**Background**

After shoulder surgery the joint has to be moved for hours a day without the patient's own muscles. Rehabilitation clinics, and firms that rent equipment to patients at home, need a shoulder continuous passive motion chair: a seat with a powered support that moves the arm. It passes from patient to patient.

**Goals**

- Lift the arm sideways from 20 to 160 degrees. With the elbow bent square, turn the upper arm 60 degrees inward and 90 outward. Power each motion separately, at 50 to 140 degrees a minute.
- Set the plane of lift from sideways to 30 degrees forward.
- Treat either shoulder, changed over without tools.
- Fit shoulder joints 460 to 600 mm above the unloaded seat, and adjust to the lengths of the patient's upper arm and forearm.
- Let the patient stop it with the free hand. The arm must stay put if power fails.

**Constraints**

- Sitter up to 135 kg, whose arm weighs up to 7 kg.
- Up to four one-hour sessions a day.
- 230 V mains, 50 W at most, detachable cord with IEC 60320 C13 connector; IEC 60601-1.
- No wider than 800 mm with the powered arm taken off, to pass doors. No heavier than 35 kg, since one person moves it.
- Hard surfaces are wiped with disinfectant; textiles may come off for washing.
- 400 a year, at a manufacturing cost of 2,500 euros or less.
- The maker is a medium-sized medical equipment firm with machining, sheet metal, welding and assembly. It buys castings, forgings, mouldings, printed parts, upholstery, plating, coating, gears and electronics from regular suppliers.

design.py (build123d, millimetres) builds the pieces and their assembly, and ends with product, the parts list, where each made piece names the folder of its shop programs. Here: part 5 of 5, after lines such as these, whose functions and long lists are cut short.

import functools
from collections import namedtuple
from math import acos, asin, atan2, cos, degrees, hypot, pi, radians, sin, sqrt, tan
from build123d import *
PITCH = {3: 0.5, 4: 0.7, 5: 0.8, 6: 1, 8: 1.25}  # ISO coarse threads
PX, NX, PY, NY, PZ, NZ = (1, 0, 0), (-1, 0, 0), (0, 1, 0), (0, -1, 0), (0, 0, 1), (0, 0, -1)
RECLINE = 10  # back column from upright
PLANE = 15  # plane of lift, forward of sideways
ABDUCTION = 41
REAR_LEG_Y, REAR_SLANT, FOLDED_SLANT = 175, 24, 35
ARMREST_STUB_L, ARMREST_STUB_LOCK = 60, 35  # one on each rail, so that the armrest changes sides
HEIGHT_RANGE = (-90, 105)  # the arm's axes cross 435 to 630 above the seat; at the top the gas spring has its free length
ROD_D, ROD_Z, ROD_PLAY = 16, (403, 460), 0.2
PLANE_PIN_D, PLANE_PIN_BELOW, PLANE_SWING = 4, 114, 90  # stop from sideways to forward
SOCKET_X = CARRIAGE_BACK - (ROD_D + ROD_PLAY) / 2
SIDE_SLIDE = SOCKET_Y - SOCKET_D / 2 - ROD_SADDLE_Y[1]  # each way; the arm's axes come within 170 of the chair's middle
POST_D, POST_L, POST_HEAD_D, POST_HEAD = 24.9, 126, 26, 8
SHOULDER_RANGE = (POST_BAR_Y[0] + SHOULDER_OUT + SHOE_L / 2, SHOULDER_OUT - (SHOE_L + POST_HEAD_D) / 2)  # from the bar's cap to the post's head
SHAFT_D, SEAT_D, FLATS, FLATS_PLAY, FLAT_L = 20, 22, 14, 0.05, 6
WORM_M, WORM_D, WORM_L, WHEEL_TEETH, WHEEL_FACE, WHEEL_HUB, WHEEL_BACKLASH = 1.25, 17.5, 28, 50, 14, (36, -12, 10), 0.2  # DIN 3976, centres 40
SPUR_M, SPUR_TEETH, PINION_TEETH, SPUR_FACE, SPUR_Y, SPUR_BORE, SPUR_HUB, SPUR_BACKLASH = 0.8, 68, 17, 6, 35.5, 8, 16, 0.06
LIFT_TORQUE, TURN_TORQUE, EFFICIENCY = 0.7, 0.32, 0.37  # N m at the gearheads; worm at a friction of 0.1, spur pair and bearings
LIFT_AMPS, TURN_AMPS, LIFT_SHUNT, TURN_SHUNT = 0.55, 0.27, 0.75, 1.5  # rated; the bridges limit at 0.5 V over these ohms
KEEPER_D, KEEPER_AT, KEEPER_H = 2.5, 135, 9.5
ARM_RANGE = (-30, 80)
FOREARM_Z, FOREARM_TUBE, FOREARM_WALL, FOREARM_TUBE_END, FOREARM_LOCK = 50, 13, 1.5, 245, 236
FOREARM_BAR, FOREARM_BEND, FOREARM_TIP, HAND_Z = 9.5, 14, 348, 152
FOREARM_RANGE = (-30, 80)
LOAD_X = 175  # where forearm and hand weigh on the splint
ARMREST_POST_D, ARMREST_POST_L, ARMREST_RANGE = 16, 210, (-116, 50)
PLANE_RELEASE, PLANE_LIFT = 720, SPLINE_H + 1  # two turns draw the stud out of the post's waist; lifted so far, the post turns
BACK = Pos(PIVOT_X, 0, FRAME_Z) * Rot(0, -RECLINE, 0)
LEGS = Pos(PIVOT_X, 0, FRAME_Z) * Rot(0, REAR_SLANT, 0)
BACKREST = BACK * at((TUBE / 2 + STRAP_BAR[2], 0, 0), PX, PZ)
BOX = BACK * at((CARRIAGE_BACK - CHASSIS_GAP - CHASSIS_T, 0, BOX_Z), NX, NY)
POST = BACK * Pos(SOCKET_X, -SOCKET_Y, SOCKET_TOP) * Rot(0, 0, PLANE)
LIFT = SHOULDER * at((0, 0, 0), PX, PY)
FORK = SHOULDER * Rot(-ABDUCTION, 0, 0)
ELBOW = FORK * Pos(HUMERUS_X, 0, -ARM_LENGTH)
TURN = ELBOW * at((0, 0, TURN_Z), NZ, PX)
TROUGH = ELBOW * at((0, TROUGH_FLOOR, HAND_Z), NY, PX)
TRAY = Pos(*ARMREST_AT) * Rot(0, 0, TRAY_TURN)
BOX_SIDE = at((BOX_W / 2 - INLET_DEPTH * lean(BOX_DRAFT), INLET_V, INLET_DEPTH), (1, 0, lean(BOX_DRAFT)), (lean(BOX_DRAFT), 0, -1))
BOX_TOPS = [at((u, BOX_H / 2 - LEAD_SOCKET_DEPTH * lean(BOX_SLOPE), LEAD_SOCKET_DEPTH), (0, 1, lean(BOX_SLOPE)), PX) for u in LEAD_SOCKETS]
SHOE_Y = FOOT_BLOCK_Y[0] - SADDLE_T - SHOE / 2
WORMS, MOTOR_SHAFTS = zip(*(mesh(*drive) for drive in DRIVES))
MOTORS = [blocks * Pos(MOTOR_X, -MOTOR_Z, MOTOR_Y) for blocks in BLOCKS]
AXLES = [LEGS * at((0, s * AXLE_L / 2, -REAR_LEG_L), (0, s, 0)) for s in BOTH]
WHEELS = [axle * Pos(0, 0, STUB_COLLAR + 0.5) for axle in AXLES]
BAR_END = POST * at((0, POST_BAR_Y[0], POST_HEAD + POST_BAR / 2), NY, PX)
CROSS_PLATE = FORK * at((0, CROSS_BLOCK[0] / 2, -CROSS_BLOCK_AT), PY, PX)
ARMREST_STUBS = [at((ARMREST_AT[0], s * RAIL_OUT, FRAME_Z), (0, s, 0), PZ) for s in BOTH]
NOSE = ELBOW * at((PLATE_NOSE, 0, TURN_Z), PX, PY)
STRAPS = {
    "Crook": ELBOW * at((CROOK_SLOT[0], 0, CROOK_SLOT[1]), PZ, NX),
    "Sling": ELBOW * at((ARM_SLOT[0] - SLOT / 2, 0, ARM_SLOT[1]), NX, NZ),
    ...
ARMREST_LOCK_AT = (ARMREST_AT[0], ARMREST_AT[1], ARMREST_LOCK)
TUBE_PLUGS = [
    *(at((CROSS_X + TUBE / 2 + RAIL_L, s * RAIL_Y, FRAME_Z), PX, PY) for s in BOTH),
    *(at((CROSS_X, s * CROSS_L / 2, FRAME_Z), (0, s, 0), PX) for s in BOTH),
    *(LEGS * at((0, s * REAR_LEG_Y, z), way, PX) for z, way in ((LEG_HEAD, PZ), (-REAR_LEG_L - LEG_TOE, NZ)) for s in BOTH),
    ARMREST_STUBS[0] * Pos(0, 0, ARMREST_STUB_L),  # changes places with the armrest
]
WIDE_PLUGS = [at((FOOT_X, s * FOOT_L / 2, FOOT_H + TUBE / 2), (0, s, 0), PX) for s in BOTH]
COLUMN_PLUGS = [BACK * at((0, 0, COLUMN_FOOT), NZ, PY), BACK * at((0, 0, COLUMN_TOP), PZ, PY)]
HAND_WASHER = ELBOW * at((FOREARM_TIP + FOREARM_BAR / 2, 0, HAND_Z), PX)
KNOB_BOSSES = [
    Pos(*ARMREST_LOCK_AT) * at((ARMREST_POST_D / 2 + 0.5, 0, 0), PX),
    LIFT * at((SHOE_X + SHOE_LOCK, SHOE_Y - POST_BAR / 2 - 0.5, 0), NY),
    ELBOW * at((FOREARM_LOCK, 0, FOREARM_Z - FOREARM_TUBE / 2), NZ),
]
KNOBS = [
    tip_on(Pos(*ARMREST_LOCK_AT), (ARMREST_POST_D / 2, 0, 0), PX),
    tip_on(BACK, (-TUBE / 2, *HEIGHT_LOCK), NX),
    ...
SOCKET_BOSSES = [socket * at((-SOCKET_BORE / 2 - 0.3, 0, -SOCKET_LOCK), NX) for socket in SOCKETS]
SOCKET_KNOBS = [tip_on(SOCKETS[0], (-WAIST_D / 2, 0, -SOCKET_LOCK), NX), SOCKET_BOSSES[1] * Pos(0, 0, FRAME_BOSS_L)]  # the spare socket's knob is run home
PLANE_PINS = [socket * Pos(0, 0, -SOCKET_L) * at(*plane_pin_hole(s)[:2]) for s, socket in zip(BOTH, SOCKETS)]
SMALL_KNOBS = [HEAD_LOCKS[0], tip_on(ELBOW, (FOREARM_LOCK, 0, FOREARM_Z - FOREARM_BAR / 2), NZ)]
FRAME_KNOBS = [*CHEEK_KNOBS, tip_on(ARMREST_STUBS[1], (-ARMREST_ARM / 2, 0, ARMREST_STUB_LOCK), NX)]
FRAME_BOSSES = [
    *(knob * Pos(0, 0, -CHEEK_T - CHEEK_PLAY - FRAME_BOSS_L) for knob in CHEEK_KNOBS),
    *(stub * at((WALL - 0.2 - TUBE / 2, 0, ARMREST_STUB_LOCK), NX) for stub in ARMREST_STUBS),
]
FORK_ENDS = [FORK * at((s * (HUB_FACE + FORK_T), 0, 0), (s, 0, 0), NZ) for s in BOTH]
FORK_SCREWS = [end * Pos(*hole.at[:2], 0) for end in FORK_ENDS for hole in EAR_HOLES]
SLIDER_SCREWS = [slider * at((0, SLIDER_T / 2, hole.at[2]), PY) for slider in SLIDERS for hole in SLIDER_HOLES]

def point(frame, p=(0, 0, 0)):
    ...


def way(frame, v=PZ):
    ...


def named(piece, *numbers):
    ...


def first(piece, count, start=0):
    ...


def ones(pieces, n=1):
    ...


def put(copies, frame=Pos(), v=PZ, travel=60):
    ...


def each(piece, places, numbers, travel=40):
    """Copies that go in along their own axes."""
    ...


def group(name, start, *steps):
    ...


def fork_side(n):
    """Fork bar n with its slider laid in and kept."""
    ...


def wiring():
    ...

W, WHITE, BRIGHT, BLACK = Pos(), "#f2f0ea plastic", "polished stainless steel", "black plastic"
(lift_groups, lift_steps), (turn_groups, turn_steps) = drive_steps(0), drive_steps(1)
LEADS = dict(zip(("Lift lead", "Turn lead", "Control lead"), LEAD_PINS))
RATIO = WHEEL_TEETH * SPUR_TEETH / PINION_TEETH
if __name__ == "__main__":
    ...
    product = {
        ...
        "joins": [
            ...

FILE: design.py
            ["Keypad overlay-1", "Control top-1", "glue"], ["Display lens-1", "Control top-1", "glue"], ["Display overlay-1", "Control top-1", "glue"], ["Display-1", "Keypad board-1", "solder"], ["Holder hose-1", "Control top-1", "clamp"], ["Head pin-1", "Arm head-1", "press"],
            *([f"{name} pad-1", f"{name} strap-1", "sew"] for name in STRAPS),
        ],
        "joints": [
            {"name": "leg fold", "type": "hinge", "on": "frame", "moves": "rear legs", "at": point(LEGS), "axis": NY, "range": [0, REAR_SLANT + FOLDED_SLANT], "lifted": True, "holds_by": ["Frame knob-1", "Leg cheek-1"]},
            *({"name": f"{side} wheel", "type": "hinge", "on": "rear legs", "moves": f"{side} wheel", "at": point(wheel), "axis": PY} for side, wheel in zip(("right", "left"), WHEELS)),
            # In use the column rests on its stop at full recline; the knob keeps it there, and upright for carrying
            {"name": "recline", "type": "hinge", "on": "frame", "moves": "back", "at": point(BACK), "axis": PY, "range": [0, RECLINE], "holds_by": ["Frame knob-3", "Column cheek-1"]},
            # The gas spring floats the carriage, which is set by the handle and locked by the knob
            {"name": "height", "type": "slide", "on": "back", "moves": "carriage", "at": point(BACK, (0, 0, ROD_Z[0])), "axis": way(BACK), "range": HEIGHT_RANGE, "holds_by": ["Knob-2", "Column-1"]},
            {"name": "side slide", "type": "slide", "on": "carriage", "moves": "sockets", "at": point(BACK, (SOCKET_X, 0, ROD_Z[0])), "axis": PY, "range": [-SIDE_SLIDE, SIDE_SLIDE], "holds_by": ["Knob-6", "Cross rod-1"]},
            {"name": "plane knob", "type": "screw", "on": "sockets", "moves": "plane knob", "at": point(SOCKET_KNOBS[0]), "axis": way(SOCKET_KNOBS[0]), "pitch": PITCH[8], "range": [0, 360 * 12], "comes_out": True},
            # To set the plane the knob is undone and the post lifted out of the collar's teeth; lifted further it comes out, for the other socket
            {"name": "plane", "type": "turn-slide", "on": "sockets", "moves": "post", "at": point(POST), "axis": way(POST), "range": {"slide": [0, POST_L], "turn": [-PLANE, PLANE_SWING - PLANE]}, "comes_out": True,
             "holds_by": ["Socket knob-1", "Post-1"], "after": {"plane knob": PLANE_RELEASE, "plane.slide": PLANE_LIFT}},
            {"name": "shoulder width", "type": "slide", "on": "post", "moves": "lift drive", "at": point(LIFT, (0, SHOE_Y, 0)), "axis": way(POST, PY), "range": SHOULDER_RANGE, "holds_by": ["Knob-3", "Post bar-1"]},
            {"name": "abduction", "type": "hinge", "on": "lift drive", "moves": "fork", "at": point(LIFT), "axis": way(LIFT, NZ), "range": [20 - ABDUCTION, 180 - ABDUCTION]},
            {"name": "arm length", "type": "slide", "on": "fork", "moves": "upper arm", "at": point(FORK, (0, 0, -KEEPER_AT)), "axis": way(FORK, NZ), "range": ARM_RANGE, "holds_by": ["Lock pin-1", "Slider-1"]},
            {"name": "rotation", "type": "hinge", "on": "upper arm", "moves": "elbow", "at": point(TURN), "axis": way(TURN), "range": [-60, 90]},
            {"name": "forearm length", "type": "slide", "on": "elbow", "moves": "forearm", "at": point(ELBOW, (FOREARM_LOCK, 0, FOREARM_Z)), "axis": way(ELBOW, PX), "range": FOREARM_RANGE, "comes_out": True, "holds_by": ["Small knob-2", "Forearm bar-1"]},
            {"name": "hand turn", "type": "hinge", "on": "forearm", "moves": "hand", "at": point(ELBOW, (FOREARM_TIP, 0, HAND_Z)), "axis": way(ELBOW, PX), "holds_by": ["Friction washer-1", "Hanger eye-1"]},
            {"name": "armrest side", "type": "slide", "on": "frame", "moves": "armrest arm", "at": point(ARMREST_STUBS[1]), "axis": PY, "range": [0, ARMREST_STUB_L], "comes_out": True, "holds_by": ["Frame knob-4", "Armrest arm-1"]},
            {"name": "armrest height", "type": "slide", "on": "armrest arm", "moves": "armrest", "at": ARMREST_LOCK_AT, "axis": PZ, "range": ARMREST_RANGE, "comes_out": True, "holds_by": ["Knob-1", "Armrest post-1"]},
            *({"name": f"{name} {part}", "type": "hinge", "on": body, "moves": f"{name} {part}", "at": point(places[k]), "axis": way(places[k])}
              for k, (name, body) in enumerate((("lift", "lift drive"), ("turn", "elbow"))) for part, places in (("worm", WORMS), ("motor", MOTORS))),
        ],
        "stops": [
            {"joint": "leg fold", "at": 0, "between": ["Frame knob-1", "Leg cheek-1"]},
            {"joint": "leg fold", "at": REAR_SLANT + FOLDED_SLANT, "between": ["Frame knob-1", "Leg cheek-1"]},
            {"joint": "recline", "at": 0, "between": ["Column-1", "Stop bar-1"]},
            {"joint": "recline", "at": RECLINE, "between": ["Frame knob-3", "Column cheek-1"]},
            {"joint": "side slide", "at": SIDE_SLIDE, "between": ["Right socket-1", "Rod saddle-1"]},
            {"joint": "side slide", "at": -SIDE_SLIDE, "between": ["Left socket-1", "Rod saddle-2"]},
            *({"joint": "height", "at": end, "between": [f"Guide sleeve-{n + 1}", "Column-1"]} for n, end in enumerate(HEIGHT_RANGE)),
            *({"joint": "plane.turn", "at": end - PLANE, "between": ["Post-1", "Plane pin-1"]} for end in (0, PLANE_SWING)),
            {"joint": "plane.slide", "at": 0, "between": ["Post-1", "Right socket-1"]},
            {"joint": "arm length", "at": ARM_RANGE[0], "between": ["Slide bar-1", "Cross block-1"]},
            {"joint": "arm length", "at": ARM_RANGE[1], "between": ["Stop pin-1", "Keeper pin-1"]},
            {"joint": "shoulder width", "at": SHOULDER_RANGE[0], "between": ["Shoulder shoe-1", "Bar cap-1"]},
            {"joint": "shoulder width", "at": SHOULDER_RANGE[1], "between": ["Shoulder shoe-1", "Post-1"]},
            {"joint": "armrest side", "at": 0, "between": ["Armrest arm-1", "Seat rail-2"]},
            {"joint": "armrest height", "at": ARMREST_RANGE[0], "between": ["Tray plate-1", "Armrest sleeve-1"]},
            {"joint": "forearm length", "at": FOREARM_RANGE[0], "between": ["Forearm bar-1", "Elbow post-1"]},
        ],
        "couples": [
            *(couple for n, name, joint in ((1, "lift", "abduction"), (2, "turn", "rotation")) for couple in (
                {"follows": f"{name} worm", "drive": joint, "ratio": -WHEEL_TEETH, "between": [f"Worm-{n}", f"Worm wheel-{n}"]},
                {"follows": f"{name} motor", "drive": f"{name} worm", "ratio": -SPUR_TEETH / PINION_TEETH, "between": [f"Pinion-{n}", f"Spur gear-{n}"]})),
        ],
        # 200 to 1 behind the gearhead; 80 rpm gives 144 degrees a minute. Run-in worms may slip, so each motor still needs a spring-applied brake, which is not in this model.
        "drives": [
            {"joint": joint, "by": ones(f"{motor}, {motor} shaft"), "rated": round(torque * RATIO * EFFICIENCY, 1), "peak": round(torque * RATIO * EFFICIENCY * 0.5 / shunt / amps, 1), "speed": 140 / 60}
            for joint, motor, torque, amps, shunt in (("abduction", "Lift motor", LIFT_TORQUE, LIFT_AMPS, LIFT_SHUNT), ("rotation", "Turn motor", TURN_TORQUE, TURN_AMPS, TURN_SHUNT))
        ],
        "tools": [{"on": "Forearm shell-1", "at": point(ELBOW, (LOAD_X, 0, HAND_Z)), "payload_kg": 7}],
        # Rails: mains 100 to 240 V through the inlet's two fuses and two-pole switch to the medical supply, earth to the chassis stud; 24 V 2.2 A from the supply
        # to the drive board (fuse 2 A, stop relay, two H-bridges with shunts); 5 V 0.5 A from its converter for logic, sensors and hand control.
        # Lift motor, its encoder and potentiometer: first bridge, limited to 0.67 A, by the 7-pin lift lead. Turn motor likewise: second bridge, 0.33 A, by the 8-pin turn lead.
        # The controller stops an axis whose potentiometer and encoder disagree.
        # Hand control: 5 V, serial line and stop loop by its 6-pin lead. Its normally closed stop key, or pulling its plug, drops the self-holding relay that feeds
        # both bridges; the relay stays off until the controller, which reads the motor rail, gives a new start edge. No fan; the brakes and their supply are still to be added.
        "cables": wiring(),
        "order": [
            {"put": ["Rear cross tube-1"]}, put(first("Seat rail", 2), W, PX), put("Front cross tube"), put(first("Front leg", 2), W, NZ), put(first("Strut", 2), W, PX, 80), put("Foot tube", W, PX),
            put(first("Leg cheek", 4) + first("Column cheek", 2), W, NX), put("Stop bar", W, NY, 70), *each("Armrest stub", ARMREST_STUBS, (1, 2)), *each("Frame boss", FRAME_BOSSES, (4, 5)),
            *each("Tube plug", TUBE_PLUGS, (1, 2, 3, 4, 9)), *each("Wide tube plug", WIDE_PLUGS, (1, 2)), put(first("Rubber foot", 2), W, NZ, 20),
            group("rear legs", "Axle tube", put("Rear leg", W, NY, 100), put(["Rear leg-2"], W, PY, 100), *each("Frame boss", FRAME_BOSSES, (1, 2)), *each("Stub axle", AXLES, (1, 2)), *each("Tube plug", TUBE_PLUGS, range(5, 9))),
            put("@rear legs", W, NX, 120),
            *(step for n, s in ((1, -1), (2, 1)) for step in (
                put(named("Leg bolt", n), W, (0, s, 0), 70), put(named("Pivot nut", n), W, (0, -s, 0), 20), put(named("Frame knob", n), W, (0, s, 0)),
                put(ones("Wheel centre, Wheel tread, Wheel bush", n), W, (0, s, 0)), put(named("Wheel clip", n), AXLES[n - 1], NX, 30))),
            group("seat", "Seat board", put(first("Tee nut", 4)), put("Seat cushion"), put("Seat cover", travel=80)), put("@seat"), put(first("Seat screw", 4), W, NZ),
            group("guides", "Gas spring tube, Gas spring rod", put(["Guide block-2"], BACK), put("Guide pin", BACK, PX), put("Guide block", BACK, NZ, 240), put(first("Guide insert", 2), BACK, PX)),
            group("column", "Column", put(first("Back strap", 2), BACK, PX), *each("Frame boss", FRAME_BOSSES, [3]), put("@guides", BACK, PZ, 560)),
            # The gas spring is still free when the bolt goes in, and its eye is turned square through the open foot; the sleeves then enter their slot, the upper one with its block pushed a little down
            put("@column", W, NX, 120), put("Column bolt", W, NY, 80), put(["Pivot nut-3"], W, PY, 20), put(["Frame knob-3"], W, NY, 30),
            put(first("Guide sleeve", 2), BACK, NX), *each("Column plug", COLUMN_PLUGS, (1, 2)),
            group("backrest", "Back board", put(first("Tee nut", 4, 4), BACKREST), put("Back cushion", BACKREST), put("Back cover", BACKREST)), put("@backrest", BACKREST, PZ, 200), put(first("Back screw", 4), BACKREST, NZ),
            put("Carriage plate", BACK, NX), put(first("Carriage screw", 2), BACK, NX), *each("Knob", KNOBS, [2]),
            group("handle", "Handle foot", put("Handle", BACK, NX), put("Handle grip", BACK, NY, 100)), put("@handle", BACK, NX), put(first("Handle screw", 2), BACK, NX),
            group(
                "sockets", "Right socket", put(first("Cross rod", 2), BACK, PY), put("Left socket", BACK, PY), put(first("Socket collar", 2), BACK), *each("Socket boss", SOCKET_BOSSES, (1, 2)),
                *each("Plane pin", PLANE_PINS, (1, 2)),
            ),
            put("@sockets", BACK, NX, 100), put(first("Rod saddle", 2), BACK, NX), put(first("Saddle bolt", 4), BACK, NX), *each("Knob", KNOBS, (6, 7)),
            group(
                "chassis", "Chassis plate", put("Power supply, Terminal cover", BOX), put(first("Supply washer", 4), BOX, NZ), put(first("Supply screw", 4), BOX, NZ), put(first("Board post", 4) + first("Cover post", 4), BOX),
                put(first("Board screw", 4) + first("Housing screw", 4) + ["Earth screw-1"], BOX, NZ), put("Earth washer", BOX), put("Earth nut", BOX), put("Drive board", BOX, PZ, 80), put(first("Board screw", 4, 4), BOX),
            ),
            put(first("Chassis spacer", 4), BOX), put("@chassis", BOX, PZ, 100), put(first("Chassis screw", 4), BOX, PZ, 80),

            group(
                "rear cover", "Rear cover", put("Mains inlet, Mains rocker", BOX * BOX_SIDE), put(first("Inlet screw", 2), BOX * BOX_SIDE),
                {"put": first("Inlet nut", 2), "path": [way(BOX * BOX_SIDE, (0, 0, -35)), way(BOX, (0, 0, -70))]},
                put([f"{lead} socket-1" for lead in LEADS], BOX * BOX_TOPS[0], NZ, 20), put(first("Socket nut", 3), BOX * BOX_TOPS[0]),
            ),
            put("@rear cover", BOX, PZ, 100), put(first("Housing screw", 4, 4), BOX),
            group("post", "Post", put("Post bar", POST)), put("@post", POST, PZ, 140), *each("Socket knob", SOCKET_BOSSES, (1, 2)),
            *lift_groups, group("shoe", "Saddle plate", put("Shoulder shoe", LIFT, NY), *each("Knob boss", KNOB_BOSSES, [2])),
            group("lift drive", "Rear side plate", *lift_steps, put("@shoe", LIFT, NY), put(first("Saddle screw", 4), LIFT, NY)), put("@lift drive", POST, NY, 130), *each("Knob", KNOBS, [3]),
            put("Bar cap", BAR_END), put("Cap screw", BAR_END),
            *fork_side(1), *fork_side(2),
            group("cross block", "Cross block", put("Lock pin", FORK, NX), put(["Lock pin-2"], FORK, PX), put("Cross plate", CROSS_PLATE), put(first("Cross screw", 6), CROSS_PLATE)),
            put("@fork side 1", FORK, NX), put("@cross block", FORK, PX), put("@fork side 2", FORK, PX), *each("Fork screw", FORK_SCREWS, (1, 2, 3, 4)),
            *each("Shaft washer", FORK_ENDS, (1, 2)), *each("End screw", FORK_ENDS, (1, 2)),
            # The slide bar's screws are tightened with the sliders pushed home, so the channels themselves set them parallel
            put("Slide bar", FORK, NZ), *each("Slider screw", SLIDER_SCREWS, (1, 2, 3, 4)), *each("Knob", KNOBS, [4]),
            *turn_groups, group("nose", "Nose plate", put("Elbow bracket", NOSE)),
            group("arm frame", "Arm tube", put("Arm head", FORK), put("Flat arm", FORK, NZ), put("Head pin", FORK, NY)),
            group(
                "turn drive", ["Rear side plate-2"], *turn_steps, put("@nose", NOSE), put(first("Nose screw", 4), NOSE), put("@arm frame", ELBOW, NZ, 20) | {"path": [way(ELBOW, (0, 0, -FLAT_L - 0.5)), way(ELBOW, (0, -120, 0))]},
                put("Arm screw", ELBOW, NZ),
            ),
            put("@turn drive", FORK, NY, 100), *each("Small knob", SMALL_KNOBS, [1]), {"put": ["Tube tie-1"], "in_place": "tied"},
            group(
                "elbow splint", "Elbow post", put("Forearm tube", ELBOW, PX), put("Shell plate", ELBOW), *each("Knob boss", KNOB_BOSSES, [3]), put("Elbow shell", ELBOW, PZ, 40), put(first("Elbow screw", 4), ELBOW),
            ),
            put("@elbow splint", ELBOW, PX, 120), put("Knob spacer", ELBOW, NY), put("Elbow knob", ELBOW, NY),
            group("forearm", "Forearm bar", put("Hanger eye", ELBOW)), put("@forearm", ELBOW, PX, 180), *each("Small knob", SMALL_KNOBS, [2]),
            group("hand", "Hanger rod", put("Hanger hub", TROUGH), put(first("Hanger plate", 2), TROUGH), put("Forearm shell", TROUGH), put(first("Shell screw", 8), TROUGH), put("Palm dome", TROUGH), put("Friction washer", TROUGH, PX)),
            {"put": ["@hand"], "path": [way(ELBOW, (-FOREARM_BAR - 1, 0, 0)), way(ELBOW, (0, 0, 120))]}, put("End washer", HAND_WASHER), *each("Knob", KNOBS, [5]),
            # Each pad is sewn to its strap beforehand and goes on with it. The webbing is loop on both faces; the hook tape sewn along each tail is drawn as part of it
            *({"put": [f"{name} {part}-1"], "in_place": "threaded"} for name in STRAPS for part in ("strap", "pad")),
            group("armrest arm", "Armrest arm", put("Armrest sleeve", W, PY), *each("Knob boss", KNOB_BOSSES, [1])), put("@armrest arm", W, PY, 80), *each("Frame knob", FRAME_KNOBS, [4]),
            group(
                "armrest", "Tray plate", put("Armrest post", TRAY, NZ), put("Control holder", TRAY, NZ), put("Control rest", TRAY, NZ), {"put": ["Holder hose-1"], "along": "Control holder-1"},
                put("Tray", TRAY), put(first("Shell screw", 4, 8), TRAY),
            ),
            put("@armrest", W, PZ, 130), *each("Knob", KNOBS, [1]),
            group("keypad", "Keypad board", put("Display", TRAY)),
            group(
                "hand control", "Control bottom", put("@keypad", TRAY), put("Control boot", TRAY), {"put": ["Cable tie-3"], "in_place": "tied"}, put("Control top", TRAY), put(first("Control screw", 4), TRAY, NZ),
                put("Display lens", TRAY), put("Keypad overlay, Display overlay", TRAY),
            ),
            put("@hand control", TRAY, PZ, 60), put([f"{lead} plug-1" for lead in LEADS], BOX * BOX_TOPS[0], PZ, 20), put("Mains cord", BOX * BOX_SIDE), put("Mains plug"),
        ],
        "show": [
            {"move": {"abduction": 35, "rotation": -30}, "seconds": 1.2},
            {"move": {"abduction": 119, "rotation": 90}, "seconds": 2.4},
            {"move": {"abduction": -21, "rotation": 0}, "seconds": 2.4},
            {"move": {"abduction": 0, "rotation": 0}, "seconds": 0.6},
        ],
        "carries": [{"on": ["Seat cover-1"], "newtons": 1350}],
        "seat": "Seat cover-1",
        "spec": {"grams": 31500, "volts": 230, "watts": 50},
    }
